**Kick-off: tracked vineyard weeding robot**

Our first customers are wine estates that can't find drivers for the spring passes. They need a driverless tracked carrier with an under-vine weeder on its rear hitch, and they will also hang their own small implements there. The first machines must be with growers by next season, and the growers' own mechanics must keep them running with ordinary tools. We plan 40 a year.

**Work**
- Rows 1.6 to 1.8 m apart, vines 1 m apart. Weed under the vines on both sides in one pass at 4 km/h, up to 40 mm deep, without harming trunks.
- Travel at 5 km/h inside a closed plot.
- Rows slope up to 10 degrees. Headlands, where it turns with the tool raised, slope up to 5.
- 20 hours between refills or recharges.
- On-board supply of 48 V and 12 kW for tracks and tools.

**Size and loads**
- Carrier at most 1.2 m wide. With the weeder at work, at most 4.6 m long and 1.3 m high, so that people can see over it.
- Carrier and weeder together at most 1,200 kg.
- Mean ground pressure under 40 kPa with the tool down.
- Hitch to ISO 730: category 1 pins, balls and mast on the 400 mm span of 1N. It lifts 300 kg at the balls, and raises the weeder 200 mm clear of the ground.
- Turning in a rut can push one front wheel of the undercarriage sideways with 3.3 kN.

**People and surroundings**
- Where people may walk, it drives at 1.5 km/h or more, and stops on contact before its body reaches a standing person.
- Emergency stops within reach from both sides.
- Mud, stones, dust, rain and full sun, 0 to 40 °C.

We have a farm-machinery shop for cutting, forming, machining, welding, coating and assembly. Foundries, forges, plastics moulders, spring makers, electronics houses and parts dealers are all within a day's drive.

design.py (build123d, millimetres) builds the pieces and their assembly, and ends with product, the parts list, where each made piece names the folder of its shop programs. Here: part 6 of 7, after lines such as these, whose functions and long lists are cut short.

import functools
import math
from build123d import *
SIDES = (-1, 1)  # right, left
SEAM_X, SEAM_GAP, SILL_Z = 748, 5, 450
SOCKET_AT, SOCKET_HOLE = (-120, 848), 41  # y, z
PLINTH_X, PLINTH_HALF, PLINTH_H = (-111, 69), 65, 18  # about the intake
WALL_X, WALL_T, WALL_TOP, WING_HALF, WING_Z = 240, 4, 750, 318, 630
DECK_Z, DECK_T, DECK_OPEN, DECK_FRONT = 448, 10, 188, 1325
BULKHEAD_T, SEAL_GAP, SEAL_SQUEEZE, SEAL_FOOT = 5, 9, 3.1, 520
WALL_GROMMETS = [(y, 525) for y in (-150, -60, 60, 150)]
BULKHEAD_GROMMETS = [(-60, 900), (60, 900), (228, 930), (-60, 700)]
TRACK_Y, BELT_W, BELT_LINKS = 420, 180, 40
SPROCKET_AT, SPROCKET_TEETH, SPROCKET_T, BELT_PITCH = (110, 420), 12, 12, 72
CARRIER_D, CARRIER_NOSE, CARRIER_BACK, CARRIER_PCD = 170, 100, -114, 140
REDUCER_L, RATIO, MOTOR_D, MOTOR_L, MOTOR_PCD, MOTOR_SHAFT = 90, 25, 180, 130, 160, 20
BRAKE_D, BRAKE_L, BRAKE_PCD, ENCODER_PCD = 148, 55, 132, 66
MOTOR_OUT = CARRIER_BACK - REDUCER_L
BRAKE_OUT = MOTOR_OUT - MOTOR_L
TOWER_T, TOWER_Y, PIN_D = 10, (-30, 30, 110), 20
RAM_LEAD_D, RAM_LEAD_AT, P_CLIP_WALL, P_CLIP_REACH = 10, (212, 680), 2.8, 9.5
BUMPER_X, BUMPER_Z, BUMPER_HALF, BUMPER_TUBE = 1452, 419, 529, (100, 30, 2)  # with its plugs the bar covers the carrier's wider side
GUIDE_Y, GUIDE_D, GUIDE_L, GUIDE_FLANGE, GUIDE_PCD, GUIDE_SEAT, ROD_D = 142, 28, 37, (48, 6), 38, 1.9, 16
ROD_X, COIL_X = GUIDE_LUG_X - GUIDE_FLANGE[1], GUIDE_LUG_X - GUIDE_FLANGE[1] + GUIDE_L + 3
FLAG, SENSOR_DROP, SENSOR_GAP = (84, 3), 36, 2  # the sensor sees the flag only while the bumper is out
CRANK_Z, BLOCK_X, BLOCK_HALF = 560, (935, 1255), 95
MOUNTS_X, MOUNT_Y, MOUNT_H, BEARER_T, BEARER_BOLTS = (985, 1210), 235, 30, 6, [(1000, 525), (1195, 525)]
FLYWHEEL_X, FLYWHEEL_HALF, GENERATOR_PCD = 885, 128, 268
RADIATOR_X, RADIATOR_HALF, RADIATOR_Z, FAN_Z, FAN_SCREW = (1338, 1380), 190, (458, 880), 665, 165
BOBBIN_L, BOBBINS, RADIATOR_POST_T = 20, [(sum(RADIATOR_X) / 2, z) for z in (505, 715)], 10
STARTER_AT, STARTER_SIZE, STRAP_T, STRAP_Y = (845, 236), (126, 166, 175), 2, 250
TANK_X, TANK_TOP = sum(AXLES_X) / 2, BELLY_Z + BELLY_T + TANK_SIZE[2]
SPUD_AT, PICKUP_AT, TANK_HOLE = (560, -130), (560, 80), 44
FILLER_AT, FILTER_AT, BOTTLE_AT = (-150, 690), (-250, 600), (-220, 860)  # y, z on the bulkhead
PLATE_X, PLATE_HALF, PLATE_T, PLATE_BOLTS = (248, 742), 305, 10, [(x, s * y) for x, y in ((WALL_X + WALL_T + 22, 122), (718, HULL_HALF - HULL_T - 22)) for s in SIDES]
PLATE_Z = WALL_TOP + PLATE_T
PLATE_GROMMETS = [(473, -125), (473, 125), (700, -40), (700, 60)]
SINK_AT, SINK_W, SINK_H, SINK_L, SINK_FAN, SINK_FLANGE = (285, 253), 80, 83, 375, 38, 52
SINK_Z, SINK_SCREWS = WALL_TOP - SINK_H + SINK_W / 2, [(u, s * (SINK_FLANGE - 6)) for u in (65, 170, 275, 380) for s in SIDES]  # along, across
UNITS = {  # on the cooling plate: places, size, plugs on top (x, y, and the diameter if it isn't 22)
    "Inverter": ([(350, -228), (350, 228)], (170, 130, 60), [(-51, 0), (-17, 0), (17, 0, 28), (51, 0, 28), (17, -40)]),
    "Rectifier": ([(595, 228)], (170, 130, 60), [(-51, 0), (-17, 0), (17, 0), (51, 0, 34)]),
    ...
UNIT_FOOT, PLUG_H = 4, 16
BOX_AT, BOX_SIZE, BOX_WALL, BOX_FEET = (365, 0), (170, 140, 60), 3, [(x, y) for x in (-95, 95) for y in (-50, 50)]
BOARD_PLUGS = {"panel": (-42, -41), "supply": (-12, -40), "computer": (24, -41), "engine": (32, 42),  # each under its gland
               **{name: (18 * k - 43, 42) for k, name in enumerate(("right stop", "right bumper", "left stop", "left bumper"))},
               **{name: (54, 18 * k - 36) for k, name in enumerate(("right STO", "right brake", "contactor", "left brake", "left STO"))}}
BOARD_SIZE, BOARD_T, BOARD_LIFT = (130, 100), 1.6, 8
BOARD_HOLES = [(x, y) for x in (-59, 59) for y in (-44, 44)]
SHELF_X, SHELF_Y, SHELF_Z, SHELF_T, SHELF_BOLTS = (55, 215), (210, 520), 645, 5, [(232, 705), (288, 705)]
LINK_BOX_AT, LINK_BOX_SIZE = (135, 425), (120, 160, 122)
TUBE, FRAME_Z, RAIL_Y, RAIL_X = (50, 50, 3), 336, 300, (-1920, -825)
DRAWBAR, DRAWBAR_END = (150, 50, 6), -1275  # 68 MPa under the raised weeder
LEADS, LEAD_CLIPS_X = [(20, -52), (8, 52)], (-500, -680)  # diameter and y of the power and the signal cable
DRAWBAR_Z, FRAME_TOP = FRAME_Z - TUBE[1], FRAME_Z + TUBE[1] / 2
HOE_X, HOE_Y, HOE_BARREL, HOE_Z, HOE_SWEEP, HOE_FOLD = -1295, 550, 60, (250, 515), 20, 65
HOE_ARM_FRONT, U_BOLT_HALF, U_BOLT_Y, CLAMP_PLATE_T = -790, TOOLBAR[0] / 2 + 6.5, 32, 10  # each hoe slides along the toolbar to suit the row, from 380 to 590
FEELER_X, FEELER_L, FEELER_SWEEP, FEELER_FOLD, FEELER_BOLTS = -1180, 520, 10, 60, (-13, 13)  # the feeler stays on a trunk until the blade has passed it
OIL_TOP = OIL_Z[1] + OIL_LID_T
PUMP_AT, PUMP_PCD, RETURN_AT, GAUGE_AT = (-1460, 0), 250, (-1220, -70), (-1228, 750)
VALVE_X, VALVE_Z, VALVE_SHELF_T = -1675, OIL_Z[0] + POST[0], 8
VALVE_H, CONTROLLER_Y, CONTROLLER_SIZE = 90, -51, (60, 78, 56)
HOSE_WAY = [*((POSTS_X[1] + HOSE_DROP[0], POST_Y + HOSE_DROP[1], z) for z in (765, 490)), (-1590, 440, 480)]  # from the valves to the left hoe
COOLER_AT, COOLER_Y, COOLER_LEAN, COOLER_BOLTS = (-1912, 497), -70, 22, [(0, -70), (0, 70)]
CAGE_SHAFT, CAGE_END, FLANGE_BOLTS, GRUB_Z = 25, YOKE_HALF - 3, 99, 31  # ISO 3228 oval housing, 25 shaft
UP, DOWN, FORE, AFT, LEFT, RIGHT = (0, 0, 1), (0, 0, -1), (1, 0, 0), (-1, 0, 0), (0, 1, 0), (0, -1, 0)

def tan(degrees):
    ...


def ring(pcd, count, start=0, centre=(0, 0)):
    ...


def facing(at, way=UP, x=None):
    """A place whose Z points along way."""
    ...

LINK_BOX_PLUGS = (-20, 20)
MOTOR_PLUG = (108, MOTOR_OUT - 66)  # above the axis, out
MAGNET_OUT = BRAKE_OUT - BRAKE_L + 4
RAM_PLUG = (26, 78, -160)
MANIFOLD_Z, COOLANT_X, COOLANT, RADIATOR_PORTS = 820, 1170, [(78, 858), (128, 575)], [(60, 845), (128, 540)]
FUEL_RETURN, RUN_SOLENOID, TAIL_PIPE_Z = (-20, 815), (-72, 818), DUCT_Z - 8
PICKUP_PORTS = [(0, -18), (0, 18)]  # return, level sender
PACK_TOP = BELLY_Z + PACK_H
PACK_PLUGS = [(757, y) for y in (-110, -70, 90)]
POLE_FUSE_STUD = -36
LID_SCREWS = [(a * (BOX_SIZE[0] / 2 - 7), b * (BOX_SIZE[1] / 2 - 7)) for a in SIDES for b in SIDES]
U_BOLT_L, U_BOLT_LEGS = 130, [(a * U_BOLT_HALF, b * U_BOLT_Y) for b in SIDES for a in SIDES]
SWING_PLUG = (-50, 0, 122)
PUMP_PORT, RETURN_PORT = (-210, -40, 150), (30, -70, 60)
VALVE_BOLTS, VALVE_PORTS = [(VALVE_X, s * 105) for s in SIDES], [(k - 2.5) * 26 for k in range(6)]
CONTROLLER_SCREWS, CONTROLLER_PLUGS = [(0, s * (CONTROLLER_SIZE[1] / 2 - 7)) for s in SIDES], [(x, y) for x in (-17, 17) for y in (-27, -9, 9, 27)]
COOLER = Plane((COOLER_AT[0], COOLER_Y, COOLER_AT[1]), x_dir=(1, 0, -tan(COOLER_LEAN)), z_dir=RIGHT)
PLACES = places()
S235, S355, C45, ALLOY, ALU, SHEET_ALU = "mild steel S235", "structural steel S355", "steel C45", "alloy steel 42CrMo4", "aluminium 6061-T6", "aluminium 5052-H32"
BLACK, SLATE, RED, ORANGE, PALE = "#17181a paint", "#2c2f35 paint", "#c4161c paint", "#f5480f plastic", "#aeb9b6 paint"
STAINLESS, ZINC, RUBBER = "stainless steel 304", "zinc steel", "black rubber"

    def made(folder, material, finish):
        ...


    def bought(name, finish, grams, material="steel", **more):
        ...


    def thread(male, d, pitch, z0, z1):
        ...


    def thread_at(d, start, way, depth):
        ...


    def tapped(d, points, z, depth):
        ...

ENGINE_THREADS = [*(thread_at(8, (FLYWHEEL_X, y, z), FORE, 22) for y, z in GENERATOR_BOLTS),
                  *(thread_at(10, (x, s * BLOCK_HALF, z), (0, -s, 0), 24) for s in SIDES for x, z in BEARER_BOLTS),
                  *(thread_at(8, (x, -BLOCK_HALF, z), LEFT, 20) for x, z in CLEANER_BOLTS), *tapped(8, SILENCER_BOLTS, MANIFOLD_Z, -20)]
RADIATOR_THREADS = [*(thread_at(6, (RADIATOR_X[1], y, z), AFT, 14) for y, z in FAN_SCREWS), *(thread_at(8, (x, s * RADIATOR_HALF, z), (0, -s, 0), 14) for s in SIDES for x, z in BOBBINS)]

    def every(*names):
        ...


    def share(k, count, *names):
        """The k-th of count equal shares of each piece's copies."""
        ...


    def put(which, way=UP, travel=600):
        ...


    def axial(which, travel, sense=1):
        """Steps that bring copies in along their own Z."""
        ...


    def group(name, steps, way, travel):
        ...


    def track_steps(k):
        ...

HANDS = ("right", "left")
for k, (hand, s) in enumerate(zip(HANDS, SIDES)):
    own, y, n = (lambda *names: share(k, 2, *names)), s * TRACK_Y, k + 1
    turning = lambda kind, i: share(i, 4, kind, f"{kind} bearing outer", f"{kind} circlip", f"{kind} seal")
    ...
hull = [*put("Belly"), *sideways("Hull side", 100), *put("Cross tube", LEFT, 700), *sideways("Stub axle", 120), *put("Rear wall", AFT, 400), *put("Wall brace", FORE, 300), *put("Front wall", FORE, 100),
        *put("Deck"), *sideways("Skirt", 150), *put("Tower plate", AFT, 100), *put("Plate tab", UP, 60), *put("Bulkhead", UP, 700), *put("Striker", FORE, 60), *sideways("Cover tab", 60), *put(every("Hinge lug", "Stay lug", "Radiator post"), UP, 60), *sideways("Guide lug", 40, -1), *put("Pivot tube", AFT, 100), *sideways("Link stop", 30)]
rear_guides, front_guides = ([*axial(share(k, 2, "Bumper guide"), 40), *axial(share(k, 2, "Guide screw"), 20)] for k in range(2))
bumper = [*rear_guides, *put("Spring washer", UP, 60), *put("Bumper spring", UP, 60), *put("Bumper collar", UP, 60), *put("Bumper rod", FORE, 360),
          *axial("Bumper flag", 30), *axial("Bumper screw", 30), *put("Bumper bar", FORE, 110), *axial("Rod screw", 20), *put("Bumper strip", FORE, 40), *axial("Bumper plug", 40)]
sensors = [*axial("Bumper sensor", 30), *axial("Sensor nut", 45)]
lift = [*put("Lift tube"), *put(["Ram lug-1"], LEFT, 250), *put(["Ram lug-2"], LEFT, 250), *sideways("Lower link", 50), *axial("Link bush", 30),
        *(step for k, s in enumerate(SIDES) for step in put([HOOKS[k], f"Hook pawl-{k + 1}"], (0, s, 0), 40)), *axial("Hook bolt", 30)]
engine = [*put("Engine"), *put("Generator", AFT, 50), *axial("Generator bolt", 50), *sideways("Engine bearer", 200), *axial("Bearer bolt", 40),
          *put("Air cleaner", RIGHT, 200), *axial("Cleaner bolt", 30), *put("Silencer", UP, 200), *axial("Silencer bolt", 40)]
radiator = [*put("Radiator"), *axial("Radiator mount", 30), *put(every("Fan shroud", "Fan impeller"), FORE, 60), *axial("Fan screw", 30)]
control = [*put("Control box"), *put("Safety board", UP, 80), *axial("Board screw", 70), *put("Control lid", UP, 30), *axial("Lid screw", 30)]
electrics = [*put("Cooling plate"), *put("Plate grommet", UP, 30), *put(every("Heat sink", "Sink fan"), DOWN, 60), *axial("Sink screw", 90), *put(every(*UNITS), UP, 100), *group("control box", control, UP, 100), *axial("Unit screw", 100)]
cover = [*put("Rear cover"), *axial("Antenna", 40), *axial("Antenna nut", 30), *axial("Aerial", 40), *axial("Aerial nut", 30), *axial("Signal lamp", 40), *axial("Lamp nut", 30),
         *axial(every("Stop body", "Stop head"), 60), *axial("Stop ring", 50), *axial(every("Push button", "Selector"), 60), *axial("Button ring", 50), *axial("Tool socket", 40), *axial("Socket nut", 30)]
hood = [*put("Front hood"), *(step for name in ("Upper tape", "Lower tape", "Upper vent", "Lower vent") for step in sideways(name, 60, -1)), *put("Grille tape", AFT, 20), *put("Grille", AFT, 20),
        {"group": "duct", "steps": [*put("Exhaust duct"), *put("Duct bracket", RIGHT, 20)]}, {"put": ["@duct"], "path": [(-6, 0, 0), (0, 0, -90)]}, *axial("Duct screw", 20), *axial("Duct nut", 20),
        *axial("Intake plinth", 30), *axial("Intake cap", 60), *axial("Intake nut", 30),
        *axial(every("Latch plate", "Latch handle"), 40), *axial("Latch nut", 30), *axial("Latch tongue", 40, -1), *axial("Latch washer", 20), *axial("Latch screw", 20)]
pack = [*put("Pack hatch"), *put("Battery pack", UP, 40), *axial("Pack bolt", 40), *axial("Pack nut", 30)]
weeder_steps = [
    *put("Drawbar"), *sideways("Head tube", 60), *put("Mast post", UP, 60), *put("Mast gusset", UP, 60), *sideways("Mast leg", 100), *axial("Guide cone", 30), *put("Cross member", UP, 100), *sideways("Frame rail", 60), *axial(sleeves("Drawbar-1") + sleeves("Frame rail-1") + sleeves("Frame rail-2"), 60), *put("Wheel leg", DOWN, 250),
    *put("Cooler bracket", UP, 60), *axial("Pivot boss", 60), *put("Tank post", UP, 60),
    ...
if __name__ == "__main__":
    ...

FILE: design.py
    order = [
        *hull, *put("Wall grommet", AFT, 30), *put("Bulkhead grommet", FORE, 30), *put("Seam seal", UP, 600), *axial("Side bolt", 20),
        *front_guides, *sensors, *bumper,
        *group("lift frame", lift, AFT, 300), *put("Link shaft", RIGHT, 460), *axial("Link circlip", 30),
        *(step for k in range(2) for step in group(f"{HANDS[k]} track", track_steps(k), (0, SIDES[k], 0), 500)), *axial("Axle washer", 30), *axial("Axle bolt", 50),
        *(step for copy in every("Front weight") for step in put([copy], FORE, 400)), *axial("Weight bolt", 110),
        {"put": every("Ram tube", "Ram drive", "Ram rod"), "path": [(0, 0, 35), (-140, 0, 140)]}, *axial("Ram pin", 110), *axial("Ram circlip", 12, -1), *axial("Ram lead clip", 30), *axial("Ram clip screw", 20),
        *group("pack", pack, DOWN, 240), *axial("Hatch bolt", 30), *axial(share(1, 2, "Tank pad"), 30), *put(["Tank saddle-1"], FORE, 40), *put(["Tank saddle-2"], AFT, 40), *put("Fuel tank", UP, 700), *put(every("Filler spud", "Fuel pickup"), UP, 340),
        *put(share(0, 2, "Tank pad"), UP, 300), *put("Tank bar", UP, 300), *axial("Tank bolt", 30),
        *put(every("Filler neck", "Fuel filter", "Expansion bottle"), FORE, 60), *axial("Bulkhead screw", 120), *put("Battery tray", UP, 300), *put("Starter battery", UP, 300), *put("Pole fuse", UP, 40), *put("Battery strap", UP, 300), *axial("Strap screw", 30),
        *axial("Engine mount", 40), *group("generator set", engine, (0.3, 0, 1), 600), *axial("Mount bolt", 30), *group("radiator", radiator, FORE, 200), *axial("Radiator bolt", 30),
        *put("Shelf", AFT, 60), *axial("Shelf bolt", 30), *axial("Shelf nut", 20), *put("Shelf guard", LEFT, 30), *axial("Guard bolt", 20), *put("Link box", UP, 100), *axial("Link box screw", 30),
        *group("electrics", electrics, UP, 400), *axial("Plate screw", 30), *group("rear cover", cover, UP, 620), *axial("Cover washer", 20), *axial("Cover screw", 30),
        *(step for k, s in enumerate(SIDES) for step in group(f"{HANDS[k]} leaf", [*put(f"{HANDS[k].title()} hinge leaf"), *put([f"Hood rib-{k + 1}"], (0, s, 0), 30), *put([f"Hood tab-{k + 1}"], (0, s, 0), 30)], UP, 100)),
        *axial("Hinge screw", 20), *put(every("Stay rod", "Stay tube"), RIGHT, 40), *axial("Stay screw", 40),
        {"group": "front hood", "steps": hood}, {"put": ["@front hood"], "path": [tuple(Plane(PLACES["Latch plate"][0]).x_dir * 25), (0, 0, 620)]}, *axial("Leaf screw", 20), *axial("Hood washer", 20), *axial("Hood screw", 30),
        {"group": "weeder", "steps": weeder_steps}, {"put": ["@weeder"], "path": [(0, 0, 80), (-200, 0, 0)], "aside": {pawl: [17, 0, 10] for pawl in every("Hook pawl")}},
        *put("Top link", UP, 150), *axial("Top pin", 110), *put("Top clip", UP, 70), *axial("Tool plug", 50),
    ]

    # Rails. 48 V: generator (12 kW, 3 x 50 mm2) > rectifier (250 A, 70 mm2) > 300 A fuse, and pack (60 Ah, 300 A peak) > 250 A fuse; both > contactor > bus block, so the contactor cuts
    #   every drive. From the block's branch fuses: two inverters (200 A peak, 2 x 35 mm2) > motors (3 x 25 mm2); hitch driver (40 A); tool contactor > tool socket (80 A, 2 x 16 mm2) > pump.
    #   The converter (15 A) is fed ahead of the contactor, so the starter battery is charged while the robot stands. The tool contactor closes only after the precharge, with a tool at work.
    # 12 V: converter (43 A) and starter battery (50 A fuse on its pole) > power module > safety board (10 A) > guidance computer; radiator fan (10 A); two sink fans (1 A each);
    #   tool contactor's coil; link box (15 A). The key wakes the power module; turned off, it sleeps, and the pack opens its own switch. The starter hangs on the battery. 5 V: each inverter > its encoder.
    # Track motors and encoders: their inverter. Hitch actuator with its sensor and limit switches: hitch driver.
    # Safety board: two stop buttons and two bumper switches in a two-channel chain, and the panel's buttons. It feeds the contactor's coil, the inverters' safe torque off,
    #   the engine's run solenoid and both brakes (2.5 A each), so a stop drops them all. Each brake has its own switch, and lifts only when its inverter reports torque.
    # Guidance computer: antenna, aerial, lamp, level sender, engine harness, enable and state lines to the board, and CAN to both inverters, pack, rectifier,
    #   hitch driver and power module, which passes it on to the link box. Unless it has a fix inside the fenced plot, it holds both tracks to the bumper's 2 km/h, or 1.5 on slopes over 6 degrees, reverses only while a button is held,
    #   and drops the enable line if an encoder reads more.
    # Link box: 12 V and CAN to the weeder's controller, which works the oil cooler's fan and the pump's soft start. It feeds 5 V to the angle sensors of both feelers and both hoes,
    #   and meters each proportional valve (1.5 A) so that the hoe follows its feeler, degree for degree, and comes back onto its lug. While the weeder is raised, the guidance computer has both hoes kept folded.
    # The leads to the rear cover lie in a loop, so that it can be lifted off and unplugged. Heavy leads are single cores; any other with two or more cores is drawn as one cable
    def lead(d, *corners, on="hull", finish=RUBBER):
        """A cable or hose with a bend of 3.6 diameters at each corner."""
        points = [Vector(p) for p in corners]
        ways = [(b - a).normalized() for a, b in zip(points, points[1:])]
        through = [(points[0], ways[0])]
        for p, a, b in zip(points[1:], ways, ways[1:]):
            setback = 3.6 * d * tan(a.get_angle(b) / 2)
            through += [(p - a * setback, a), (p + b * setback, b)]
        return {"d": d, "finish": finish, "through": [[on, tuple(p), tuple(way)] for p, way in [*through, (points[-1], ways[-1])]]}

    def cores(count, d, *corners):
        """Single cores that are laid together."""
        points = [Vector(p) for p in corners]
        ways = [(b - a).normalized() for a, b in zip(points, points[1:])]
        runs = []
        for u, v in ring(d / math.sin(math.pi / count), count):
            start = Plane(facing((0, 0, 0), ways[0]))
            aside = start.x_dir * u + start.y_dir * v
            run = [points[0] + aside]
            for p, a, b in zip(points[1:], ways, ways[1:]):
                shift = aside.dot(b) / (1 + a.dot(b))
                run.append(p + aside - a * shift)
                aside -= (a + b) * shift
            runs.append(lead(d, *run, points[-1] + aside, finish=POWER))
        return runs

    def plug(name, k, copy=0):
        at, size, plugs = UNITS[name]
        return at[copy][0] + plugs[k][0], at[copy][1] + plugs[k][1], PLATE_Z + size[2] + PLUG_H

    def on_board(name):
        return BOX_AT[0] + BOARD_PLUGS[name][0], BOX_AT[1] + BOARD_PLUGS[name][1], PLATE_Z + BOX_WALL + BOARD_LIFT + BOARD_T + 6

    def rise(start, z):
        return start, (*start[:2], z)

    def over(start, end, z):
        return *rise(start, z), *rise(end, z)[::-1]

    def bridge(d, start, end, z, **more):
        return lead(d, *over(start, end, z), **more)

    def service_loop(d, start, end, y, low, high):
        """Aft into the cover's tail, and forward again to a device on the cover."""
        return lead(d, *rise(start, low), (225, y, low), (225, end[1], high), *rise(end, high)[::-1])

    def down(k, dx, dy, top, bottom):
        """Through a grommet of the cooling plate."""
        return [(PLATE_GROMMETS[k][0] + dx, PLATE_GROMMETS[k][1] + dy, z) for z in (top, bottom)]

    def forward(k, dy, dz, x0=690, x1=800):
        """Through a grommet of the bulkhead."""
        return [(x, BULKHEAD_GROMMETS[k][0] + dy, BULKHEAD_GROMMETS[k][1] + dz) for x in (x0, x1)]

    def under(name, depth, copy=0):
        """The end of a panel device's stem."""
        return tuple((PLACES[name][copy] * Pos(0, 0, -depth)).position)

    def slung(start, end):
        """Two runs on different bodies, with the free loop between them."""
        return {**start, "through": start["through"] + end["through"]}

    POWER = "#e8701a rubber"
    computer, bus, module = (functools.partial(plug, name) for name in ("Guidance computer", "Bus block", "Power module"))
    pack = [(x, y, PACK_TOP + PLUG_H) for x, y in PACK_PLUGS]
    poles = [(STARTER_AT[0] + 40, STARTER_AT[1] + s * 62, DECK_Z + STRAP_T + STARTER_SIZE[2] + PLUG_H) for s in SIDES]
    pickup = [(PICKUP_AT[0] + x, PICKUP_AT[1] + y, TANK_TOP + 25) for x, y in [(0, 0), *PICKUP_PORTS]]
    link_box = [(LINK_BOX_AT[0] + x, LINK_BOX_AT[1] - LINK_BOX_SIZE[1] / 2 - 18, SHELF_Z + 50) for x in LINK_BOX_PLUGS]
    clipped = [[(x, y, DRAWBAR_Z + DRAWBAR[1] / 2 + P_CLIP_WALL + d / 2) for x in (LEAD_CLIPS_X[0] + 45, LEAD_CLIPS_X[1] - 55)] for d, y in LEADS]
    valve_z, ram_y = VALVE_Z + VALVE_SHELF_T, TOWER_Y[2] + TOWER_T / 2 + P_CLIP_WALL + RAM_LEAD_D / 2
    ram_plug, valve = tuple((PLACES["Ram drive"][0] * Pos(RAM_PLUG)).position), [(VALVE_X - 48, y, valve_z + 50) for y in VALVE_PORTS]
    cooler = lambda lift, z: tuple(COOLER.from_local_coords((12, 143 + lift, z)))
    on_tank = lambda at, point: (at[0] + point[0], at[1] + point[1], OIL_TOP + point[2])
    control = [(VALVE_X + x, CONTROLLER_Y + y, valve_z + VALVE_H + CONTROLLER_SIZE[2] + 12) for x, y in CONTROLLER_PLUGS]
    harness = lambda dy, k: [(-1640, 60 + dy, 420), (-1735, 130 + dy, 540), (-1735, 130 + dy, 862 + dy), *rise(control[k], 862 + dy)[::-1]]
    wall_x, tool, fuse, tool_switch = SEAM_X + BULKHEAD_T / 2, under("Tool plug", -112), *(functools.partial(plug, name) for name in ("Main fuse", "Tool contactor"))
    cables = [
        *cores(3, 15, (FLYWHEEL_X - 60, 0, CRANK_Z + 164), (FLYWHEEL_X - 60, 0, 790), (880, 228, 930), *rise(plug("Rectifier", 3), 930)[::-1]),
        bridge(16, plug("Rectifier", 1), bus(5), 965, finish=POWER),
        bridge(16, plug("Rectifier", 2), fuse(2), 945, finish=POWER),
        lead(13, *rise(pack[0], 410), *down(2, -4, -7, 865, 480)[::-1], *rise(fuse(0), 865)[::-1], finish=POWER),
        lead(13, *rise(pack[1], 408), *down(2, -4, 7, 925, 480)[::-1], *rise(bus(7), 925)[::-1], finish=POWER),
        lead(6, *rise(pack[2], 408), *down(3, 0, 0, 860, 480)[::-1], *rise(computer(11), 860)[::-1]),
        lead(5, *rise(pickup[2], 600), *down(3, -9, 6, 875, 600)[::-1], *rise(computer(10), 875)[::-1]),
        bridge(16, fuse(1), plug("Contactor", 1), 905, finish=POWER),
        bridge(16, plug("Contactor", 0), bus(6), 905, finish=POWER),
        *cores(2, 13, *over(bus(0), plug("Inverter", 2), 930)),
        *cores(2, 13, *over(bus(4), plug("Inverter", 2, 1), 985)),
        bridge(6, fuse(3), plug("Converter", 2), 975, finish=POWER),
        bridge(6, bus(1), plug("Converter", 1), 855),
        bridge(10, bus(3), plug("Hitch driver", 2), 950),
        *cores(2, 9, *over(bus(2), tool_switch(0), 885)),
        *cores(2, 9, *rise(tool_switch(1), 1000), (330, -150, 1000), (330, *SOCKET_AT), under("Tool socket", 20)),
        bridge(5, module(6), tool_switch(2), 885),
        slung(lead(RAM_LEAD_D, ram_plug, (PLACES["Ram drive"][0] * Pos(RAM_PLUG) * Pos(10, 0, 0)).position, on="ram"),
              lead(RAM_LEAD_D, (150, ram_y + 10, 575), *rise((RAM_LEAD_AT[0], ram_y, 575), 880), *rise(plug("Hitch driver", 0), 880)[::-1])),
        bridge(10, plug("Converter", 0), module(3), 905),
        bridge(8, module(0), on_board("supply"), 890),
        bridge(6, module(4), computer(6), 858),
        bridge(6, plug("Contactor", 2), on_board("contactor"), 884),
        bridge(8, on_board("computer"), computer(1), 875),
        bridge(6, plug("Hitch driver", 1), computer(2), 890),
        bridge(6, plug("Rectifier", 0), computer(5), 870),
        *(service_loop(5, computer(k), under(name, depth), y, 925, 975) for k, name, depth, y in ((4, "Antenna", 18, 12), (8, "Aerial", 18, 110), (7, "Signal lamp", 25, -12))),
        service_loop(8, on_board("panel"), under("Selector", 40), -190, 880, 905),
        service_loop(4, module(2), tuple(Vector(under("Selector", 40)) + (0, 7, 0)), -170, 940, 915),
        *(bridge(4, under(*a), under(*b), 935) for a, b in ((("Push button", 40, 0), ("Push button", 40, 1)), (("Push button", 40, 1), ("Selector", 40)), (("Selector", 40), ("Push button", 40, 2)))),
        lead(8, *rise(module(1), 920), (222, 190, 920), (205, 190, link_box[1][2]), (link_box[1][0], 250, link_box[1][2]), link_box[1]),
        lead(8, *rise(computer(9), 894), *forward(0, 0, -6, 715, 890), (900, -60, 790), (935, -60, 790)),
        lead(5, *rise(on_board("engine"), 908), *forward(0, -6, 8, 715, 870), (900, *RUN_SOLENOID), (935, *RUN_SOLENOID)),
        lead(6, *rise(module(8), 900), *forward(1, -8, 0, 700, 1284), *rise((RADIATOR_X[1] + 18, 0, FAN_Z + 168), 900)[::-1]),
        *(lead(7, *rise(tuple(Vector(module(9)) + (0, 4 * s, 0)), 900 + 6 * s), *forward(1, 6, 6 * s, 710, 840 + 40 * s), *rise(pole, 740)[::-1])
          for s, pole in zip(SIDES, (tuple(Vector(poles[0]) + (POLE_FUSE_STUD, 0, 0)), poles[1]))),
        lead(10, *rise(poles[0], 712), (975, 182, 712), (975, 140, 712), finish="red rubber"),
        lead(10, *rise(poles[1], 700), (1000, 298, 700), (1000, 200, 590), (1000, BLOCK_HALF, 590)),
        # Fuel and coolant
        lead(42, (wall_x - 20, *FILLER_AT), (*SPUD_AT, FILLER_AT[1]), (*SPUD_AT, TANK_TOP + 25)),
        lead(8, *rise(pickup[1], 690), *forward(3, 8, -8, 640, 800), (880, *FUEL_RETURN), (935, *FUEL_RETURN)),
        lead(12, *rise(pickup[0], 705), *forward(3, -3, 5, 660, 810), (850, -170, 720), *rise((wall_x + 37, FILTER_AT[0], FILTER_AT[1] + 39), 720)[::-1]),
        lead(12, (wall_x + 86, FILTER_AT[0], FILTER_AT[1] + 5), (930, FILTER_AT[0], 605), (1010, -130, 665), (1060, -130, 625)),
        *(lead(34, (COOLANT_X, *start), (1215, *start), (1285, *end), (RADIATOR_X[0] - 20, *end)) for start, end in zip(COOLANT, RADIATOR_PORTS)),
        lead(8, *rise((wall_x + 37, BOTTLE_AT[0], BOTTLE_AT[1] + 39), 945), (1000, 120, 935), (1290, 120, RADIATOR_Z[1] + 8), (1337, 120, RADIATOR_Z[1] + 8)),
        # Weeder: power, signals, pressure and return
        slung(lead(LEADS[0][0], tool, (tool[0] - 60, *tool[1:])),
              lead(LEADS[0][0], (-225, -105, 490), (-245, -110, 328), (-375, -110, 326), *clipped[0], (-790, -60, 435), (-1200, -60, 435), (-1495, 230, 470), on_tank(PUMP_AT, (-35, 230, 120)), on_tank(PUMP_AT, (-35, 130, 120)), on="weeder")),
        slung(lead(LEADS[1][0], link_box[0], (link_box[0][0], 215, link_box[0][2]), (20, 205, 720)),
              lead(LEADS[1][0], (-235, 100, 480), (-255, 105, 322), (-370, 105, 320), *clipped[1], (-805, 60, 420), *harness(0, 2), on="weeder")),
        lead(6, *rise(control[4], 840), (VALVE_X + 17, -170, 840), (-1790, -170, 690), *(COOLER.from_local_coords((-52, y, 100)) for y in (175, 122)), on="weeder"),
        bridge(6, control[7], (VALVE_X, 17, valve_z + 160), 835, on="weeder"),
        lead(5, *rise(control[5], 885), (-1600, 150, 885), on_tank(PUMP_AT, (-66, 165, 120)), on_tank(PUMP_AT, (-66, 110, 120)), on="weeder"),
        lead(20, on_tank(PUMP_AT, PUMP_PORT), (-1800, -40, 960), (-1940, -25, 770), (-1850, *valve[2][1:]), valve[2], on="weeder"),
        lead(16, valve[3], (-1840, *valve[3][1:]), (-1840, 25, 830), (-1840, -120, 830), cooler(45, 50), cooler(0, 50), on="weeder"),
        lead(20, cooler(0, 150), cooler(45, 150), (-1825, -220, 850), (-1600, -160, 990), (-1300, -140, 890), on_tank(RETURN_AT, RETURN_PORT), on="weeder"),
    ]
    for k, s in enumerate(SIDES):
        x, z, hole_y, inverter = *SPROCKET_AT, WALL_GROMMETS[0][1], lambda n: plug("Inverter", n, k)
        fan_plug, edge = (SINK_AT[0] + 20, s * SINK_AT[1], SINK_Z - SINK_W / 2 - 8), (SINK_AT[0] + 20, s * (PLATE_HALF + 7), 0)
        cables += [
            *cores(3, 11, *rise(inverter(3), 900), *down(k, 5, 0, 900, hole_y + 22), (300, s * 150, hole_y), (x + 52, s * (TRACK_Y + MOTOR_PLUG[1]), z + MOTOR_PLUG[0])),
            lead(6, *rise(inverter(1), 868), *down(k, -11, s * 7, 868, 580), (300, s * 60, hole_y - 7), (200, s * 60, hole_y - 7), (x, s * 20, hole_y - 7), (x, s * 20, z + 42)),
            lead(6, *rise(on_board(f"{HANDS[k]} brake"), 868), *down(k, -11, -s * 7, 868, 598), (300, s * 60, hole_y + 7), (x, s * 60, hole_y + 7), (x, s * 60, z + 86)),
            bridge(8, inverter(0), on_board(f"{HANDS[k]} STO"), 930),
            service_loop(6, on_board(f"{HANDS[k]} stop"), under("Stop body", 45, k), s * 120, 895, 945),
            bridge(6, inverter(4), computer(3 * k), 862 + 8 * k),
            lead(4, *rise(module(7 - 2 * k), 852), *rise(edge, 852)[1:], *rise(edge, 630)[1:], *rise(fan_plug, 630)[::-1]),
            lead(5, *rise(on_board(f"{HANDS[k]} bumper"), 935), *down(2 + k, 12, 0, 935, 560), (700, s * 180, 520), (700, s * 180, 355), (ROD_X + 72, s * 180, 355),
                 *((u, s * GUIDE_Y, BUMPER_Z - SENSOR_DROP) for u in (ROD_X + 97, ROD_X + SENSOR_GAP + 46))),
            lead(5, *((FEELER_X - u, s * (HOE_Y + v), FRAME_Z - 55) for u, v in ((36, 0), (62, 0), (62, 40))), (FEELER_X - 62, s * (HOE_Y + 40), 400), (-1150, s * (HOE_Y - 80), 400),
                 (-1150, 60 + 7 * s, 400), *harness(7 * s, 2 + s), on="weeder"),
        ]
        sleeved = lambda dx, dy, lifts: [(x + dx * (n < 2), s * (y + dy), z + dz) for n, ((x, y, z), dz) in enumerate(zip(HOSE_WAY, lifts))]
        for port, dy in zip((valve[:2], valve[:3:-1])[k], (-12, 12)):
            run = sleeved(-0.7 * dy, dy, (dy, 0, 0))
            cables.append(lead(14, port, (run[0][0], *port[1:]), (run[0][0], s * 200, run[0][2]), *run, *((u, s * (HOE_Y + dy), HOE_Z[1] + 80) for u in (-1470, HOE_X - 92)), on="weeder"))
        run, sensor = sleeved(11, 6, (80, 12, 13)), (HOE_X + SWING_PLUG[0], s * HOE_Y, HOE_Z[1] + SWING_PLUG[2])
        cables.append(lead(5, *rise(control[6 * k], run[0][2]), *run, (-1460, *sensor[1:]), sensor, on="weeder"))

    def running(k):
        return {"right sprocket": 250 * k, "left sprocket": 250 * k, "roll": 600 * k, "fan": 1440 * k, "right sink fan": 1440 * k, "left sink fan": 1440 * k}

    product = {
        "name": "Tracked vineyard robot with under-vine weeder",
        "yearly": 40,
        "pieces": {
            "Belly": made("belly", S355, BLACK),
            "Hull side": made("hull_side", S355, BLACK),
            "Cross tube": made("cross_tube", S355, BLACK),
            "Stub axle": made("stub_axle", S355, BLACK),
            "Rear wall": made("rear_wall", S355, BLACK),
            "Wall brace": made("wall_brace", S355, BLACK),
            "Front wall": made("front_wall", S355, BLACK),
            "Deck": made("deck", S355, BLACK),
            "Skirt": made("skirt", S235, BLACK),
            "Bulkhead": made("bulkhead", S235, BLACK),
            "Striker": made("striker", S355, BLACK),
            "Tower plate": made("tower_plate", S355, BLACK),
            "Cover tab": made("tab", S355, BLACK),
            "Plate tab": made("tab", S355, BLACK),
            "Hinge lug": made("hinge_lug", S355, BLACK),
            "Stay lug": made("stay_lug", S355, BLACK),
            "Radiator post": made("radiator_post", S355, BLACK),
            "Guide lug": made("guide_lug", S355, BLACK),
            "Pivot tube": made("pivot_tube", S355, BLACK),
            "Link stop": made("link_stop", S355, BLACK),
            "Wall grommet": bought(f"cable grommet for a 44 hole in {WALL_T} plate", RUBBER, 10, "rubber EPDM"),
            "Bulkhead grommet": bought(f"cable grommet for a 44 hole in {BULKHEAD_T} plate", RUBBER, 10, "rubber EPDM"),
            "Plate grommet": bought(f"cable grommet for a 44 hole in {PLATE_T} plate", RUBBER, 10, "rubber EPDM"),
            "Seam seal": bought("clip-on sponge edge seal for 5 plate, cut to length", RUBBER, 350, "EPDM foam"),
            "Side bolt": {"bought": "ISO4017 M10x12"},
            "Front weight": made("front_weight", S235, BLACK),
            "Weight bolt": {"bought": "ISO4017 M10x100"},
            "Shelf": made("shelf", S355, BLACK),
            "Shelf bolt": {"bought": "ISO4017 M8x20"},
            "Shelf nut": {"bought": "ISO7040 M8"},
            "Shelf guard": made("shelf_guard", S355, BLACK),
            "Guard bolt": {"bought": "ISO4017 M8x12"},
            "Link box": bought("implement gateway 12 V, CAN, IP67", "light grey paint", 1600, ALU),
            "Link box screw": {"bought": "ISO4762 M5x10"},
            "Bumper bar": made("bumper_bar", S235, "grey paint"),
            "Bumper rod": made("bumper_rod", "hardened shaft steel", "chrome"),
            "Rod screw": {"bought": "ISO7380 M6x16"},
            "Bumper strip": bought("rubber D fender 30 x 22, 1058 long", RUBBER, 617, "rubber EPDM"),
            "Bumper plug": bought("ribbed insert for 100 x 30 tube", "black plastic", 25, "LDPE"),
            "Bumper guide": bought("linear ball bush 16 x 28 x 37, flanged, sealed, 774 N", "steel", 120, "bearing steel 100Cr6"),
            "Guide screw": {"bought": "ISO4762 M4x8"},
            "Spring washer": {"bought": "ISO7089 M16"},
            "Bumper spring": made("bumper_spring", "stainless steel 304", "stainless steel"),
            "Bumper collar": bought("slit clamp collar 16 x 34 x 13, with its screw", "stainless steel", 68),
            "Bumper flag": made("bumper_flag", S235, ZINC),
            "Bumper screw": {"bought": "ISO4762 M8x16"},
            "Bumper sensor": bought("inductive safety switch M12 x 1, 12 V, two channels", "stainless steel", 30, threads=[thread(True, 12, 1, 0, 40)]),
            "Sensor nut": bought("thin nut M12 x 1", ZINC, 4, threads=[thread(False, 12, 1, 0, 4)]),
            "Right beam half": made("right_beam_half", S355, SLATE),
            "Left beam half": made("left_beam_half", S355, SLATE),
            "Drive plate": made("drive_plate", S355, SLATE),
            "Sleeve lug": made("sleeve_lug", S355, SLATE),
            "Belt slide": made("belt_slide", S355, SLATE),
            "Axle sleeve": made("axle_sleeve", S355, SLATE),
            "Front sleeve": made("front_sleeve", S355, SLATE),
            "Spring anchor": made("spring_anchor", S355, SLATE),
            "Guide rail": made("guide_rail", S355, SLATE),
            "Axle washer": made("axle_washer", S355, ZINC),
            "Axle bolt": {"bought": "ISO4017 M16x35"},
            "Jack bolt": {"bought": "ISO4017 M12x16"},
            "Tension rod": made("tension_rod", S355, ZINC),
            "Rod seat": made("rod_seat", S355, ZINC),
            "Tension nut": {"bought": "ISO7040 M16"},
            "Spring seat": made("spring_seat", S355, ZINC),
            "Seat bolt": {"bought": "ISO4017 M8x20"},
            "Spring guide": made("spring_guide", S355, ZINC),
            "Recoil spring": made("recoil_spring", "spring steel", BLACK),
            "Fork slider": made("fork_slider", S355, SLATE),
            "Fork crosshead": made("fork_crosshead", S355, SLATE),
            "Fork cheek": made("fork_cheek", S355, SLATE),
            "Fork web": made("fork_web", S355, SLATE),
            "Stop nut": bought("castle nut DIN 935 M16, class 8", ZINC, 38, threads=[thread(False, 16, 2, 0, 13)]),
            "Stop pin": bought("slotted spring pin ISO 8752 4 x 24, heavy duty, 11.24 kN", "blackened steel", 1.411, "spring steel"),
            "Idler": made("idler", C45, PALE),
            "Rear axle": made("idler_axle", C45, ZINC),
            "Front axle": made("idler_axle", C45, ZINC),
            "Idler bearing inner": bought("ball bearing 6206-2RS C3, 30 x 62 x 16", "steel", 70, "bearing steel 100Cr6"),
            "Idler bearing outer": bought("ball bearing 6206-2RS C3, 30 x 62 x 16", "steel", 130, "bearing steel 100Cr6"),
            "Idler circlip": bought("bore circlip DIN 472 62 x 2, groove 65 x 2.15", "blackened steel", 11, "spring steel", flexible=True),
            "Idler seal": bought("rotary shaft seal 30 x 62 x 7, type AS with dust lip, nbr", RUBBER, 30, "rubber NBR"),
            "Idler cap": made("idler_cap", S355, SLATE),
            "Rear axle bolt": {"bought": "ISO4017 M12x35"},
            "Front axle bolt": {"bought": "ISO4017 M12x40"},

            "Roller": made("roller", C45, SLATE),
            "Roller axle": made("roller_axle", C45, ZINC),
            "Roller bearing inner": bought("ball bearing 6205-2RS C3, 25 x 52 x 15", "steel", 45, "bearing steel 100Cr6"),
            "Roller bearing outer": bought("ball bearing 6205-2RS C3, 25 x 52 x 15", "steel", 85, "bearing steel 100Cr6"),
            "Roller circlip": bought("bore circlip DIN 472 52 x 2, groove 55 x 2.15", "blackened steel", 8, "spring steel", flexible=True),
            "Roller seal": bought("rotary shaft seal 25 x 52 x 7, type AS with dust lip, nbr", RUBBER, 22, "rubber NBR"),
            "Roller cap": made("roller_cap", S355, SLATE),
            "Roller bolt": {"bought": "ISO4017 M12x30"},
            "Bogie plate": made("bogie_plate", S355, SLATE),
            "Bogie hub": made("bogie_hub", S355, ZINC),
            "Bogie bush": bought("wrapped PTFE-lined bush 20 x 23 x 25", "bronze", 18, "phosphor bronze"),
            "Bogie seal": bought("pivot wiper seal 20 x 28 x 4, nbr", RUBBER, 3, "rubber NBR"),
            "Bogie pin": made("bogie_pin", C45, ZINC),
            "Bogie bolt": {"bought": "ISO4017 M12x25"},
            "Rubber track": bought("rubber track 180 x 72 x 40, endless belt with steel cord and core bars", RUBBER, 27000, "rubber NR"),
            "Bearing carrier": made("bearing_carrier", S355, BLACK),
            "Shaft seal": bought("rotary shaft seal 50 x 72 x 8, type A, nbr", RUBBER, 37, "rubber"),
            "Taper cup": bought("taper roller bearing 30208, 40 x 80 x 19.75", "steel", 139, "bearing steel 100Cr6"),
            "Taper cone": bought("taper roller bearing 30208, 40 x 80 x 19.75", "steel", 281, "bearing steel 100Cr6"),
            "Bearing shim": bought("shim ring 63 x 80 x 0.5, steel, DIN 988", "steel", 7),
            "Drive shaft": made("drive_shaft", ALLOY, "steel"),
            "Sprocket hub": made("sprocket_hub", ALLOY, SLATE),
            "Hub washer": made("hub_washer", "wear steel 450 HB", "blackened steel"),
            "Hub bolt": {"bought": "ISO4017 M12x25"},
            "Hub cap": bought("end cover for a 100 bore, 14 high, steel cased in nbr", RUBBER, 90, "rubber NBR"),
            "Sprocket": made("sprocket", "wear steel 450 HB", SLATE),
            "Sprocket bolt": {"bought": "ISO4017 M10x25"},
            "Carrier bolt": {"bought": "ISO4017 M10x60"},
            "Reducer housing": bought("two-stage planetary reducer 25:1, 600 N m, 1000 in a stop, hollow output DIN 5480 N38 x 2 x 18", BLACK, 9000, "cast iron", threads=tapped(10, ring(CARRIER_PCD, 6, 30), CARRIER_BACK, -19)),
            "Reducer output": bought("two-stage planetary reducer 25:1, 600 N m, 1000 in a stop, hollow output DIN 5480 N38 x 2 x 18", "steel", 1000),
            "Reducer input": bought("two-stage planetary reducer 25:1, 600 N m, 1000 in a stop, hollow output DIN 5480 N38 x 2 x 18", "steel", 185),
            "Motor stator": bought("sealed brushless traction motor 48 V 4 kW, 3000 rpm, 13 N m, 22 at peak, with winding sensor", BLACK, 9000, ALU, threads=tapped(8, ring(MOTOR_PCD, 4, 45), MOTOR_OUT, -18) + tapped(6, ring(BRAKE_PCD, 3, 60), BRAKE_OUT, 14)),
            "Motor rotor": bought("sealed brushless traction motor 48 V 4 kW, 3000 rpm, 13 N m, 22 at peak, with winding sensor", "steel", 4000, threads=[thread(False, 6, 1, MAGNET_OUT, MAGNET_OUT + 10)]),
            "Motor bolt": {"bought": "ISO4762 M8x25"},
            "Brake body": bought("spring-applied motor brake 32 N m, 12 V 30 W, enclosed, with hand release", BLACK, 3800, threads=tapped(4, ring(ENCODER_PCD, 2, 90), BRAKE_OUT - BRAKE_L, 12)),
            "Brake disc": bought("spring-applied motor brake 32 N m, 12 V 30 W, enclosed, with hand release", "steel", 415),
            "Brake screw": {"bought": "ISO4762 M6x65"},
            "Encoder magnet": bought("magnetic sin/cos motor encoder 5 V, IP67, with screw-in magnet", "steel", 9, threads=[thread(True, 6, 1, 0, -8)]),
            "Encoder": bought("magnetic sin/cos motor encoder 5 V, IP67, with screw-in magnet", "black plastic", 90, "PA6-GF30"),
            "Encoder screw": {"bought": "ISO4762 M4x12"},
            "Lower link": made("lower_link", S355, BLACK),
            "Lift tube": made("lift_tube", S355, BLACK),
            "Ram lug": made("ram_lug", S355, BLACK),
            "Link bush": bought("flanged PTFE-lined bush 20 x 23 x 11.5", "bronze", 12, "phosphor bronze"),
            "Right hook": bought("category 1 weld-on quick hook with sprung pawl", BLACK, 1900),
            "Left hook": bought("category 1 weld-on quick hook with sprung pawl", BLACK, 1900),
            "Hook pawl": bought("category 1 weld-on quick hook with sprung pawl", "blackened steel", 150),
            "Hook bolt": {"bought": "ISO4017 M10x25"},
            "Link shaft": made("link_shaft", C45, ZINC),
            "Link circlip": bought("shaft circlip DIN 471 20 x 1.2, groove 19 x 1.3", "blackened steel", 1.3, "spring steel", flexible=True),
            "Ram tube": bought("electric linear actuator 48 V, 16 kN, 20 at peak, 25 mm/s, 401 shut, stroke 175, self-locking, with position sensor and limit switches", "aluminium", 3500, ALU),
            "Ram drive": bought("electric linear actuator 48 V, 16 kN, 20 at peak, 25 mm/s, 401 shut, stroke 175, self-locking, with position sensor and limit switches", BLACK, 6000, ALU),
            "Ram rod": bought("electric linear actuator 48 V, 16 kN, 20 at peak, 25 mm/s, 401 shut, stroke 175, self-locking, with position sensor and limit switches", "chrome", 1500),
            "Ram lead clip": bought("cushioned steel cable clamp for a 10 lead, M6", ZINC, 10),
            "Ram clip screw": {"bought": "ISO7380 M6x12", "finish": "blackened steel"},
            "Ram pin": made("ram_pin", ALLOY, ZINC),
            "Ram circlip": bought("shaft circlip DIN 471 20 x 1.2, groove 19 x 1.3", "blackened steel", 1.3, "spring steel", flexible=True),
            "Top link": bought("category 1 top link, turnbuckle with ball ends, set to 430", ZINC, 2300),
            "Top pin": made("top_pin", C45, ZINC),
            "Lower pin": made("lower_pin", C45, ZINC),
            "Hitch ball": bought("category 1 lower link ball 44 x 35, bore 22.4", ZINC, 230),
            "Top clip": bought("R-clip 4 for a 19 pin", ZINC, 18, "spring steel", flexible=True),
            "Lower clip": bought("R-clip 4 for a 22 pin", ZINC, 19, "spring steel", flexible=True),
            "Engine": bought("three-cylinder liquid-cooled diesel engine 0.72 L, 14 kW at 3600 rpm, with flywheel housing, 12 V starter, run solenoid and oil", "#3a4f66 paint", 80000, "cast iron", threads=ENGINE_THREADS),
            "Generator": bought("permanent-magnet flywheel generator 48 V 12 kW", "aluminium", 30000, ALU),
            "Generator bolt": {"bought": "ISO4017 M8x30"},
            "Engine bearer": made("engine_bearer", S235, BLACK),
            "Bearer bolt": {"bought": "ISO4017 M10x25"},
            "Engine mount": bought("anti-vibration mount 50 x 30, M10 stud and tapped hole", RUBBER, 150, threads=[thread(True, 10, 1.5, 0, -16), thread(False, 10, 1.5, MOUNT_H, MOUNT_H - 12)]),
            "Mount bolt": {"bought": "ISO4017 M10x16"},
            "Air cleaner": bought("dry air cleaner 4 inch, with bracket and snorkel", "black plastic", 1500, "PA6-GF30"),
            "Cleaner bolt": {"bought": "ISO4017 M8x20"},
            "Silencer": bought("shielded silencer with lagged tail pipe and water drain", "stainless steel", 4500, "stainless steel 304"),
            "Silencer bolt": {"bought": "ISO4017 M8x25"},
            "Radiator": bought("aluminium radiator 380 x 420, 14 kW, with coolant", BLACK, 6500, ALU, threads=RADIATOR_THREADS),
            "Radiator mount": bought("anti-vibration mount 30 x 20, M8 stud and tapped hole", RUBBER, 45, threads=[thread(True, 8, 1.25, 0, -12), thread(False, 8, 1.25, BOBBIN_L, BOBBIN_L - 8)]),
            "Radiator bolt": {"bought": "ISO4017 M8x16"},
            "Fan shroud": bought("electric pusher fan 300, 12 V 120 W, with its motor", "black plastic", 1400, "PA6-GF30"),
            "Fan impeller": bought("electric pusher fan 300, 12 V 120 W, with its motor", "black plastic", 500, "PA6-GF30"),
            "Fan screw": {"bought": "ISO4762 M6x16"},
            "Fuel tank": made("fuel_tank", "HDPE", "black plastic"),
            "Tank pad": made("tank_pad", "rubber NBR", RUBBER),
            "Tank saddle": bought("rubber hose 60 x 3.5, 200 long, halved", RUBBER, 85, "rubber NBR"),
            "Tank bar": made("tank_bar", S235, BLACK),
            "Tank bolt": {"bought": "ISO4017 M6x10"},
            "Filler spud": bought("push-in tank spud for 38 hose, with rubber sleeve", RUBBER, 60, "rubber NBR"),
            "Fuel pickup": bought("push-in fuel pickup with return, level sender and rubber sleeve", RUBBER, 160, "rubber NBR"),
            "Filler neck": bought("angled diesel filler neck 40 with vented cap", BLACK, 450),
            "Fuel filter": bought("diesel filter with water trap and hand primer", "aluminium", 600, ALU),
            "Expansion bottle": bought("coolant expansion bottle 0.4 L", "white plastic", 400, "PP"),
            "Bulkhead screw": {"bought": "ISO4762 M5x10"},
            "Battery pack": bought("LiFePO4 battery pack 48 V 60 Ah, 300 A peak, sealed to IP67, with protection, thermistors and CAN monitor", "#2b5fa8 paint", 34000, ALU),
            "Pack hatch": made("pack_hatch", S355, BLACK),
            "Pack bolt": {"bought": "ISO4017 M8x25"},
            "Pack nut": {"bought": "ISO7040 M8"},
            "Hatch bolt": {"bought": "ISO4017 M8x16"},
            "Battery tray": made("battery_tray", S235, ZINC),
            "Starter battery": bought("AGM battery 12 V 30 Ah", "grey plastic", 9800, "PP"),
            "Pole fuse": bought("covered battery clamp terminal with 50 A fuse", "red plastic", 90, "brass"),
            "Battery strap": made("battery_strap", S235, ZINC),
            "Strap screw": {"bought": "ISO4762 M6x12"},
            "Cooling plate": made("cooling_plate", ALU, "aluminium"),
            "Plate screw": {"bought": "ISO4762 M6x16"},
            "Heat sink": bought("hollow-fin heat sink 80 x 83 x 375, 0.06 K/W, with fan and sealed motor 12 V 10 W", "aluminium", 3100, ALU),
            "Sink fan": bought("hollow-fin heat sink 80 x 83 x 375, 0.06 K/W, with fan and sealed motor 12 V 10 W", "black plastic", 40, "PA6-GF30"),
            "Sink screw": {"bought": "ISO4762 M5x12"},
            "Inverter": bought("traction inverter 48 V 200 A, CAN, safe torque off, torque-ready output", "aluminium", 2200, ALU),
            "Rectifier": bought("active rectifier 48 V 250 A, CAN", "aluminium", 2400, ALU),
            "Guidance computer": bought("guidance computer 12 V 20 W with RTK receiver, inertial unit and modem", BLACK, 1300, ALU),
            "Hitch driver": bought("H-bridge motor driver 48 V 40 A, CAN", "aluminium", 450, ALU),
            "Main fuse": bought("covered fuse holder, 250 A, 300 A and 15 A at 80 V", "black plastic", 250, "PBT-GF30 V0"),
            "Contactor": bought("main contactor 48 V 300 A, 12 V coil, with precharge", "black plastic", 650, "PBT-GF30 V0"),
            "Bus block": bought("covered two-pole distribution block 300 A with branch fuses", "red plastic", 900, "PBT-GF30 V0"),
            "Tool contactor": bought("two-pole contactor 48 V 100 A, 12 V coil", "black plastic", 450, "PBT-GF30 V0"),
            "Converter": bought("DC/DC converter 48 V to 13.8 V, 600 W", "aluminium", 700, ALU),
            "Power module": bought("power distribution module 12 V 50 A, with fused and switched outputs, key input, CAN", "black plastic", 550, "PBT-GF30 V0"),
            "Unit screw": {"bought": "ISO4762 M5x12"},
            "Control box": bought("die-cast enclosure 170 x 140 x 64, IP66, with gasket and thirteen glands", "light grey paint", 620, "aluminium A380", threads=tapped(4, LID_SCREWS, BOX_SIZE[2], -12) + tapped(3, BOARD_HOLES, BOX_WALL + BOARD_LIFT, -BOARD_LIFT)),
            "Safety board": made("safety_board", "FR4", "green"),
            "Board screw": {"bought": "ISO4762 M3x8"},
            "Control lid": bought("die-cast enclosure 170 x 140 x 64, IP66, with gasket and thirteen glands", "light grey paint", 300, "aluminium A380"),
            "Lid screw": {"bought": "ISO4762 M4x12"},
            "Rear cover": made("rear_cover", "ASA", ORANGE),
            "Cover washer": bought("large washer ISO 7093 M6", "blackened steel", 3),
            "Cover screw": {"bought": "ISO7380 M6x12", "finish": "blackened steel"},
            "Antenna": bought("multi-band GNSS antenna, 5/8-11 stud", "white plastic", 900, "ASA", threads=[thread(True, 15.88, 2.309, 0, -18)]),
            "Antenna nut": bought("fixing nut 5/8-11 UNC", "black plastic", 5, "PA6", threads=[thread(False, 15.88, 2.309, 0, 8)]),
            "Aerial": bought("LTE whip aerial, M16 stud", "black plastic", 60, "ASA", threads=[thread(True, 16, 1.5, 0, -18)]),
            "Aerial nut": bought("fixing nut M16 x 1.5", "black plastic", 5, "PA6", threads=[thread(False, 16, 1.5, 0, 5)]),
            "Signal lamp": bought("LED dome lamp 58, 12 V 3 W, threaded stem M22 x 1.5", "#d5eee0 plastic", 80, "ASA", threads=[thread(True, 22, 1.5, 0, -15)]),
            "Lamp nut": bought("fixing nut M22 x 1.5", "black plastic", 5, "PA6", threads=[thread(False, 22, 1.5, 0, 6)]),
            "Stop body": bought("emergency stop for a 22 hole, twist release, 2 NC", "yellow plastic", 40, "ASA", threads=[thread(True, 22, 1.5, 0, -15)]),
            "Stop ring": bought("fixing nut M22 x 1.5", "black plastic", 5, "PA6", threads=[thread(False, 22, 1.5, 0, 6)]),
            "Stop head": bought("emergency stop for a 22 hole, twist release, 2 NC", "red plastic", 10, "PA6"),
            "Push button": bought("lit push button for a 22 hole, 12 V, 1 NO", "white plastic", 35, "ASA", threads=[thread(True, 22, 1.5, 0, -15)]),
            "Selector": bought("key selector for a 22 hole, off - hand - auto, 12 V", "black plastic", 40, "ASA", threads=[thread(True, 22, 1.5, 0, -15)]),
            "Button ring": bought("fixing nut M22 x 1.5", "black plastic", 4, "PA6", threads=[thread(False, 22, 1.5, 0, 6)]),
            "Tool socket": bought("tool power socket 48 V 80 A, M40 stem", "grey plastic", 180, "ASA", threads=[thread(True, 40, 1.5, 0, -20)]),
            "Socket nut": bought("fixing nut M40 x 1.5", "black plastic", 5, "PA6", threads=[thread(False, 40, 1.5, 0, 7)]),
            "Tool plug": bought("tool power plug 48 V 80 A, latching", "grey plastic", 220, "PA6"),
            "Front hood": made("front_hood", "ASA", ORANGE),
            "Upper tape": bought("double-sided acrylic foam tape 2 thick, cut to length", RUBBER, 17, "foam"),
            "Lower tape": bought("double-sided acrylic foam tape 2 thick, cut to length", RUBBER, 17, "foam"),
            "Grille tape": bought("double-sided acrylic foam tape 2 thick, cut to length", RUBBER, 20, "foam"),
            "Upper vent": made("upper_vent", SHEET_ALU, BLACK),
            "Lower vent": made("lower_vent", SHEET_ALU, BLACK),
            "Grille": made("grille", S235, BLACK),
            "Right hinge leaf": made("right_hinge_leaf", S235, BLACK),
            "Left hinge leaf": made("left_hinge_leaf", S235, BLACK),
            "Hood rib": made("hood_rib", S235, BLACK),
            "Hood tab": made("tab", S355, BLACK),
            "Hood washer": bought("large washer ISO 7093 M6", ORANGE.replace("plastic", "paint"), 3),
            "Hood screw": {"bought": "ISO7380 M6x12", "finish": ORANGE.replace("plastic", "paint")},
            "Leaf screw": {"bought": "ISO7380 M5x8", "finish": "blackened steel"},
            "Hinge screw": bought("shoulder screw 10 x 6, M8", "steel", 18, threads=[thread(True, 8, 1.25, 0, -11)]),
            "Stay rod": bought("damped gas stay 150 N, 15 x 8, 271 shut, stroke 92, with eyes; it locks when out", "chrome", 110),
            "Stay tube": bought("damped gas stay 150 N, 15 x 8, 271 shut, stroke 92, with eyes; it locks when out", BLACK, 120),
            "Stay screw": bought("shoulder screw 10 x 16, M8", "steel", 24, threads=[thread(True, 8, 1.25, 0, -11)]),
            "Exhaust duct": made("exhaust_duct", STAINLESS, "stainless steel"),
            "Duct bracket": made("duct_bracket", STAINLESS, "stainless steel"),
            "Duct screw": {"bought": "ISO7380 M5x12", "finish": "blackened steel"},
            "Duct nut": {"bought": "ISO7040 M5"},
            "Intake plinth": made("intake_plinth", "ASA", ORANGE),
            "Intake cap": bought("air intake rain cap 125, M60 stem", "black plastic", 260, "ASA", threads=[thread(True, 60, 2, 0, -18 - PLINTH_H)]),
            "Intake nut": bought("fixing nut M60 x 2", "black plastic", 5, "PA6", threads=[thread(False, 60, 2, 0, 7)]),
            "Latch plate": bought("flush quarter-turn latch with detent and adjustable grip", "black plastic", 70, "ASA", threads=[thread(True, 22, 1.5, 0, -20)]),
            "Latch nut": bought("fixing nut M22 x 1.5", "black plastic", 5, "PA6", threads=[thread(False, 22, 1.5, 0, 6)]),
            "Latch handle": bought("flush quarter-turn latch with detent and adjustable grip", BLACK, 55, "zinc", threads=[thread(False, 4, 0.7, -25.8, -14)]),
            "Latch tongue": bought("flush quarter-turn latch with detent and adjustable grip", ZINC, 32),
            "Latch washer": bought("large washer ISO 7093 M4", ZINC, 1),
            "Latch screw": {"bought": "ISO4762 M4x10"},
            "Mast leg": made("mast_leg", S355, RED),
            "Guide cone": made("guide_cone", S355, RED),
            "Head tube": made("head_tube", S355, RED),
            "Mast post": made("mast_post", S355, RED),
            "Mast gusset": made("mast_gusset", S355, RED),
            "Mast plug": bought("ribbed insert for 70 x 50 tube", "black plastic", 28, "LDPE"),
            "Drawbar": made("drawbar", S355, RED),
            "Drawbar plug": bought("ribbed insert for 150 x 50 tube", "black plastic", 60, "LDPE"),
            "Power clip": bought("cushioned steel cable clamp for a 20 lead, M6", ZINC, 16),
            "Signal clip": bought("cushioned steel cable clamp for a 8 lead, M6", ZINC, 9),
            "Clip screw": {"bought": "ISO7380 M6x8", "finish": "blackened steel"},
            "Cross member": made("cross_member", S355, RED),
            "Frame rail": made("frame_rail", S355, RED),
            "Tank post": made("tank_post", S355, RED),
            "Tank stay": made("tank_stay", S355, RED),
            "Oil trough": made("oil_trough", S235, RED),
            "Right oil side": made("right_oil_side", S235, RED),
            "Left oil side": made("left_oil_side", S235, RED),
            "Oil lid": made("oil_lid", S235, RED),
            "Port boss": made("port_boss", S235, RED),
            "Drain washer": bought("copper sealing ring 20 x 26 x 1.5", "copper", 3, "copper"),
            "Drain plug": bought("screw plug DIN908 M20x1.5, steel, hexagon socket 10", ZINC, 42, threads=[thread(True, 20, 1.5, 0, -14)]),
            "Valve shelf": made("valve_shelf", S355, RED),
            "Cooler bracket": made("cooler_bracket", S355, RED),
            "Wheel leg": made("wheel_leg", S355, RED),
            "Pivot boss": made("pivot_boss", S355, RED),
            "Pivot screw": bought("shoulder screw 16 x 16, M12, ISO 7379, 12.9", "blackened steel", 75, threads=[thread(True, 12, 1.75, 0, -18)]),
            "Pivot bush": bought("flanged PTFE-lined bush 16 x 18 x 12", "bronze", 7, "phosphor bronze"),
            "Roller arm": made("roller_arm", S355, RED),
            "Wheel axle": made("wheel_axle", C45, ZINC),
            "Yoke tube": made("yoke_tube", S355, RED),
            "Yoke arm": made("yoke_arm", S355, RED),
            "Toolbar": made("toolbar", S355, ZINC),
            "Toolbar sleeve": made("toolbar_sleeve", S355, ZINC),
            "Frame sleeve": made("frame_sleeve", S355, RED),
            "Feeler sleeve": made("feeler_sleeve", S355, RED),
            "Toolbar plug": bought("ribbed insert for 150 x 50 tube", "black plastic", 60, "LDPE"),
            "Toolbar bolt": {"bought": "ISO4017 M12x120"},
            "Toolbar nut": {"bought": "ISO7040 M12"},
            "Post plug": bought("ribbed insert for 80 x 40 tube", "black plastic", 28, "LDPE"),
            "Rail plug": bought("ribbed insert for 50 x 50 tube", "black plastic", 20, "LDPE"),
            "Toolbar clamp": made("toolbar_clamp", S235, BLACK),
            "Clamp bolt": {"bought": "ISO4017 M12x80"},
            "Clamp nut": {"bought": "ISO7040 M12"},
            "Hoe arm": made("hoe_arm", S355, RED),
            "U bolt": bought("square U-bolt M12, 151 x 130, 8.8", ZINC, 380, threads=[{**thread_at(12, (s * U_BOLT_HALF, 0, -U_BOLT_L), UP, 45), "male": True} for s in SIDES]),
            "Clamp plate": made("clamp_plate", S355, RED),
            "U nut": {"bought": "ISO7040 M12"},
            "Hoe barrel": made("hoe_barrel", S355, RED),
            "Barrel flange": made("barrel_flange", S355, RED),
            "Hoe lug": made("hoe_lug", S355, RED),
            "Hoe bush": bought("flanged PTFE-lined bush 40 x 44 x 26", "bronze", 62, "phosphor bronze"),
            "Hoe spindle": made("hoe_spindle", S355, RED),
            "Hoe dog": made("hoe_dog", S355, RED),
            "Hoe foot": made("hoe_foot", S355, RED),
            "Spindle circlip": bought("shaft circlip DIN 471 40 x 1.75, groove 37.5 x 1.85", "blackened steel", 6, "spring steel", flexible=True),
            "Spindle key": bought("parallel key DIN 6885 A 8 x 7 x 32", "steel", 13, C45),
            "Hoe blade": made("hoe_blade", "wear steel 450 HB", SLATE),
            "Blade bolt": {"bought": "ISO10642 M10x40"},
            "Blade nut": {"bought": "ISO7040 M10"},
            "Swing case": bought("hydraulic rotary actuator 150 N m at 140 bar, 90 degrees, hollow shaft 30, with angle sensor 0.5 to 4.5 V", RED, 4330, "cast iron"),
            "Swing shaft": bought("hydraulic rotary actuator 150 N m at 140 bar, 90 degrees, hollow shaft 30, with angle sensor 0.5 to 4.5 V", "steel", 370),
            "Swing screw": {"bought": "ISO4762 M8x25"},
            "Hose sleeve": bought("woven burst sleeve 52 for hydraulic hoses, cut to length", RUBBER, 60, "fabric"),
            "Hose tie": bought("weatherproof cable tie 7.6 wide, tail cut off", "black plastic", 6, "PA6"),
            "Tine holder": made("tine_holder", S355, RED),
            "Tine": made("tine", "wear steel 450 HB", RED),
            "Tine bolt": {"bought": "ISO4017 M12x45"},
            "Tine nut": {"bought": "ISO7040 M12"},
            "Shear bolt": {"bought": "ISO4017 M8x35"},
            "Shear nut": {"bought": "ISO7040 M8"},
            "Feeler": bought("vine feeler with angle sensor 0.5 to 4.5 V, return spring and 520 rod", ZINC, 450, ALU, threads=tapped(8, [(u, 0) for u in FEELER_BOLTS], 0, -22)),
            "Feeler rod": bought("vine feeler with angle sensor 0.5 to 4.5 V, return spring and 520 rod", ZINC, 400),
            "Feeler bolt": {"bought": "ISO4017 M8x65"},
            "Pump housing": bought("hydraulic power pack 48 V 3 kW, 10 L/min at 14 MPa: motor with soft-start controller, bell housing and submerged gear pump", "#c9a9a6 paint", 7000, ALU),
            "Pump motor": bought("hydraulic power pack 48 V 3 kW, 10 L/min at 14 MPa: motor with soft-start controller, bell housing and submerged gear pump", "aluminium", 12000, ALU),
            "Pump screw": {"bought": "ISO4762 M8x20"},
            "Return filter": bought("tank-top return filter with filler breather", RED, 1100, ALU),
            "Breather": bought("tank-top return filter with filler breather", "black plastic", 150, "PA6"),
            "Filter screw": {"bought": "ISO4762 M8x16"},
            "Sight glass": bought("oil sight glass M20 x 1.5 with seal", "aluminium", 35, ALU, threads=[thread(True, 20, 1.5, 0, -10)]),
            "Valve block": bought("two-section proportional solenoid valve block 12 V, with relief valve 140 bar, and shock and anti-cavitation valves 160 bar on all four work ports", RED, 5500, "cast iron", threads=tapped(5, [(x, CONTROLLER_Y + y) for x, y in CONTROLLER_SCREWS], VALVE_H, -14)),
            "Valve screw": {"bought": "ISO4762 M8x20"},
            "Weeder controller": bought("implement controller 12 V, CAN, IP67, with four analogue inputs, 5 V for sensors, and 10 A PWM outputs", "light grey paint", 350, ALU),
            "Controller screw": {"bought": "ISO4762 M5x65"},
            "Oil cooler": bought("air-blast oil cooler with enclosed 12 V 80 W fan", BLACK, 5500, ALU, threads=tapped(8, COOLER_BOLTS, 0, 18)),
            "Cooler bolt": {"bought": "ISO4017 M8x20"},
            "Tyre": bought("gauge wheel 344 x 85 with bearings, bore 25", RUBBER, 3200, "rubber NR"),
            "Rim": bought("gauge wheel 344 x 85 with bearings, bore 25", "dark grey paint", 2400),
            "Wheel washer": bought("large washer ISO 7093 M24", ZINC, 140),
            "Wheel circlip": bought("shaft circlip DIN 471 25 x 1.2, groove 23.9 x 1.3", "blackened steel", 1.9, "spring steel", flexible=True),
            "Wheel bolt": {"bought": "ISO4017 M12x35"},
            "Cage shaft": made("cage_shaft", S355, RED),
            "Cage disc": made("cage_disc", S355, RED),
            "Cage bar": made("cage_bar", S355, RED),
            "Flange housing": bought("sealed two-bolt bearing unit for a 25 shaft", RED, 535, "cast iron"),
            "Flange insert": bought("sealed two-bolt bearing unit for a 25 shaft", "steel", 100, "bearing steel 100Cr6", threads=[thread_at(6, (17, 0, GRUB_Z), AFT, 4.5)]),
            "Grub screw": {"bought": "ISO4026 M6x6"},
            "Flange bolt": {"bought": "ISO4017 M12x40"},
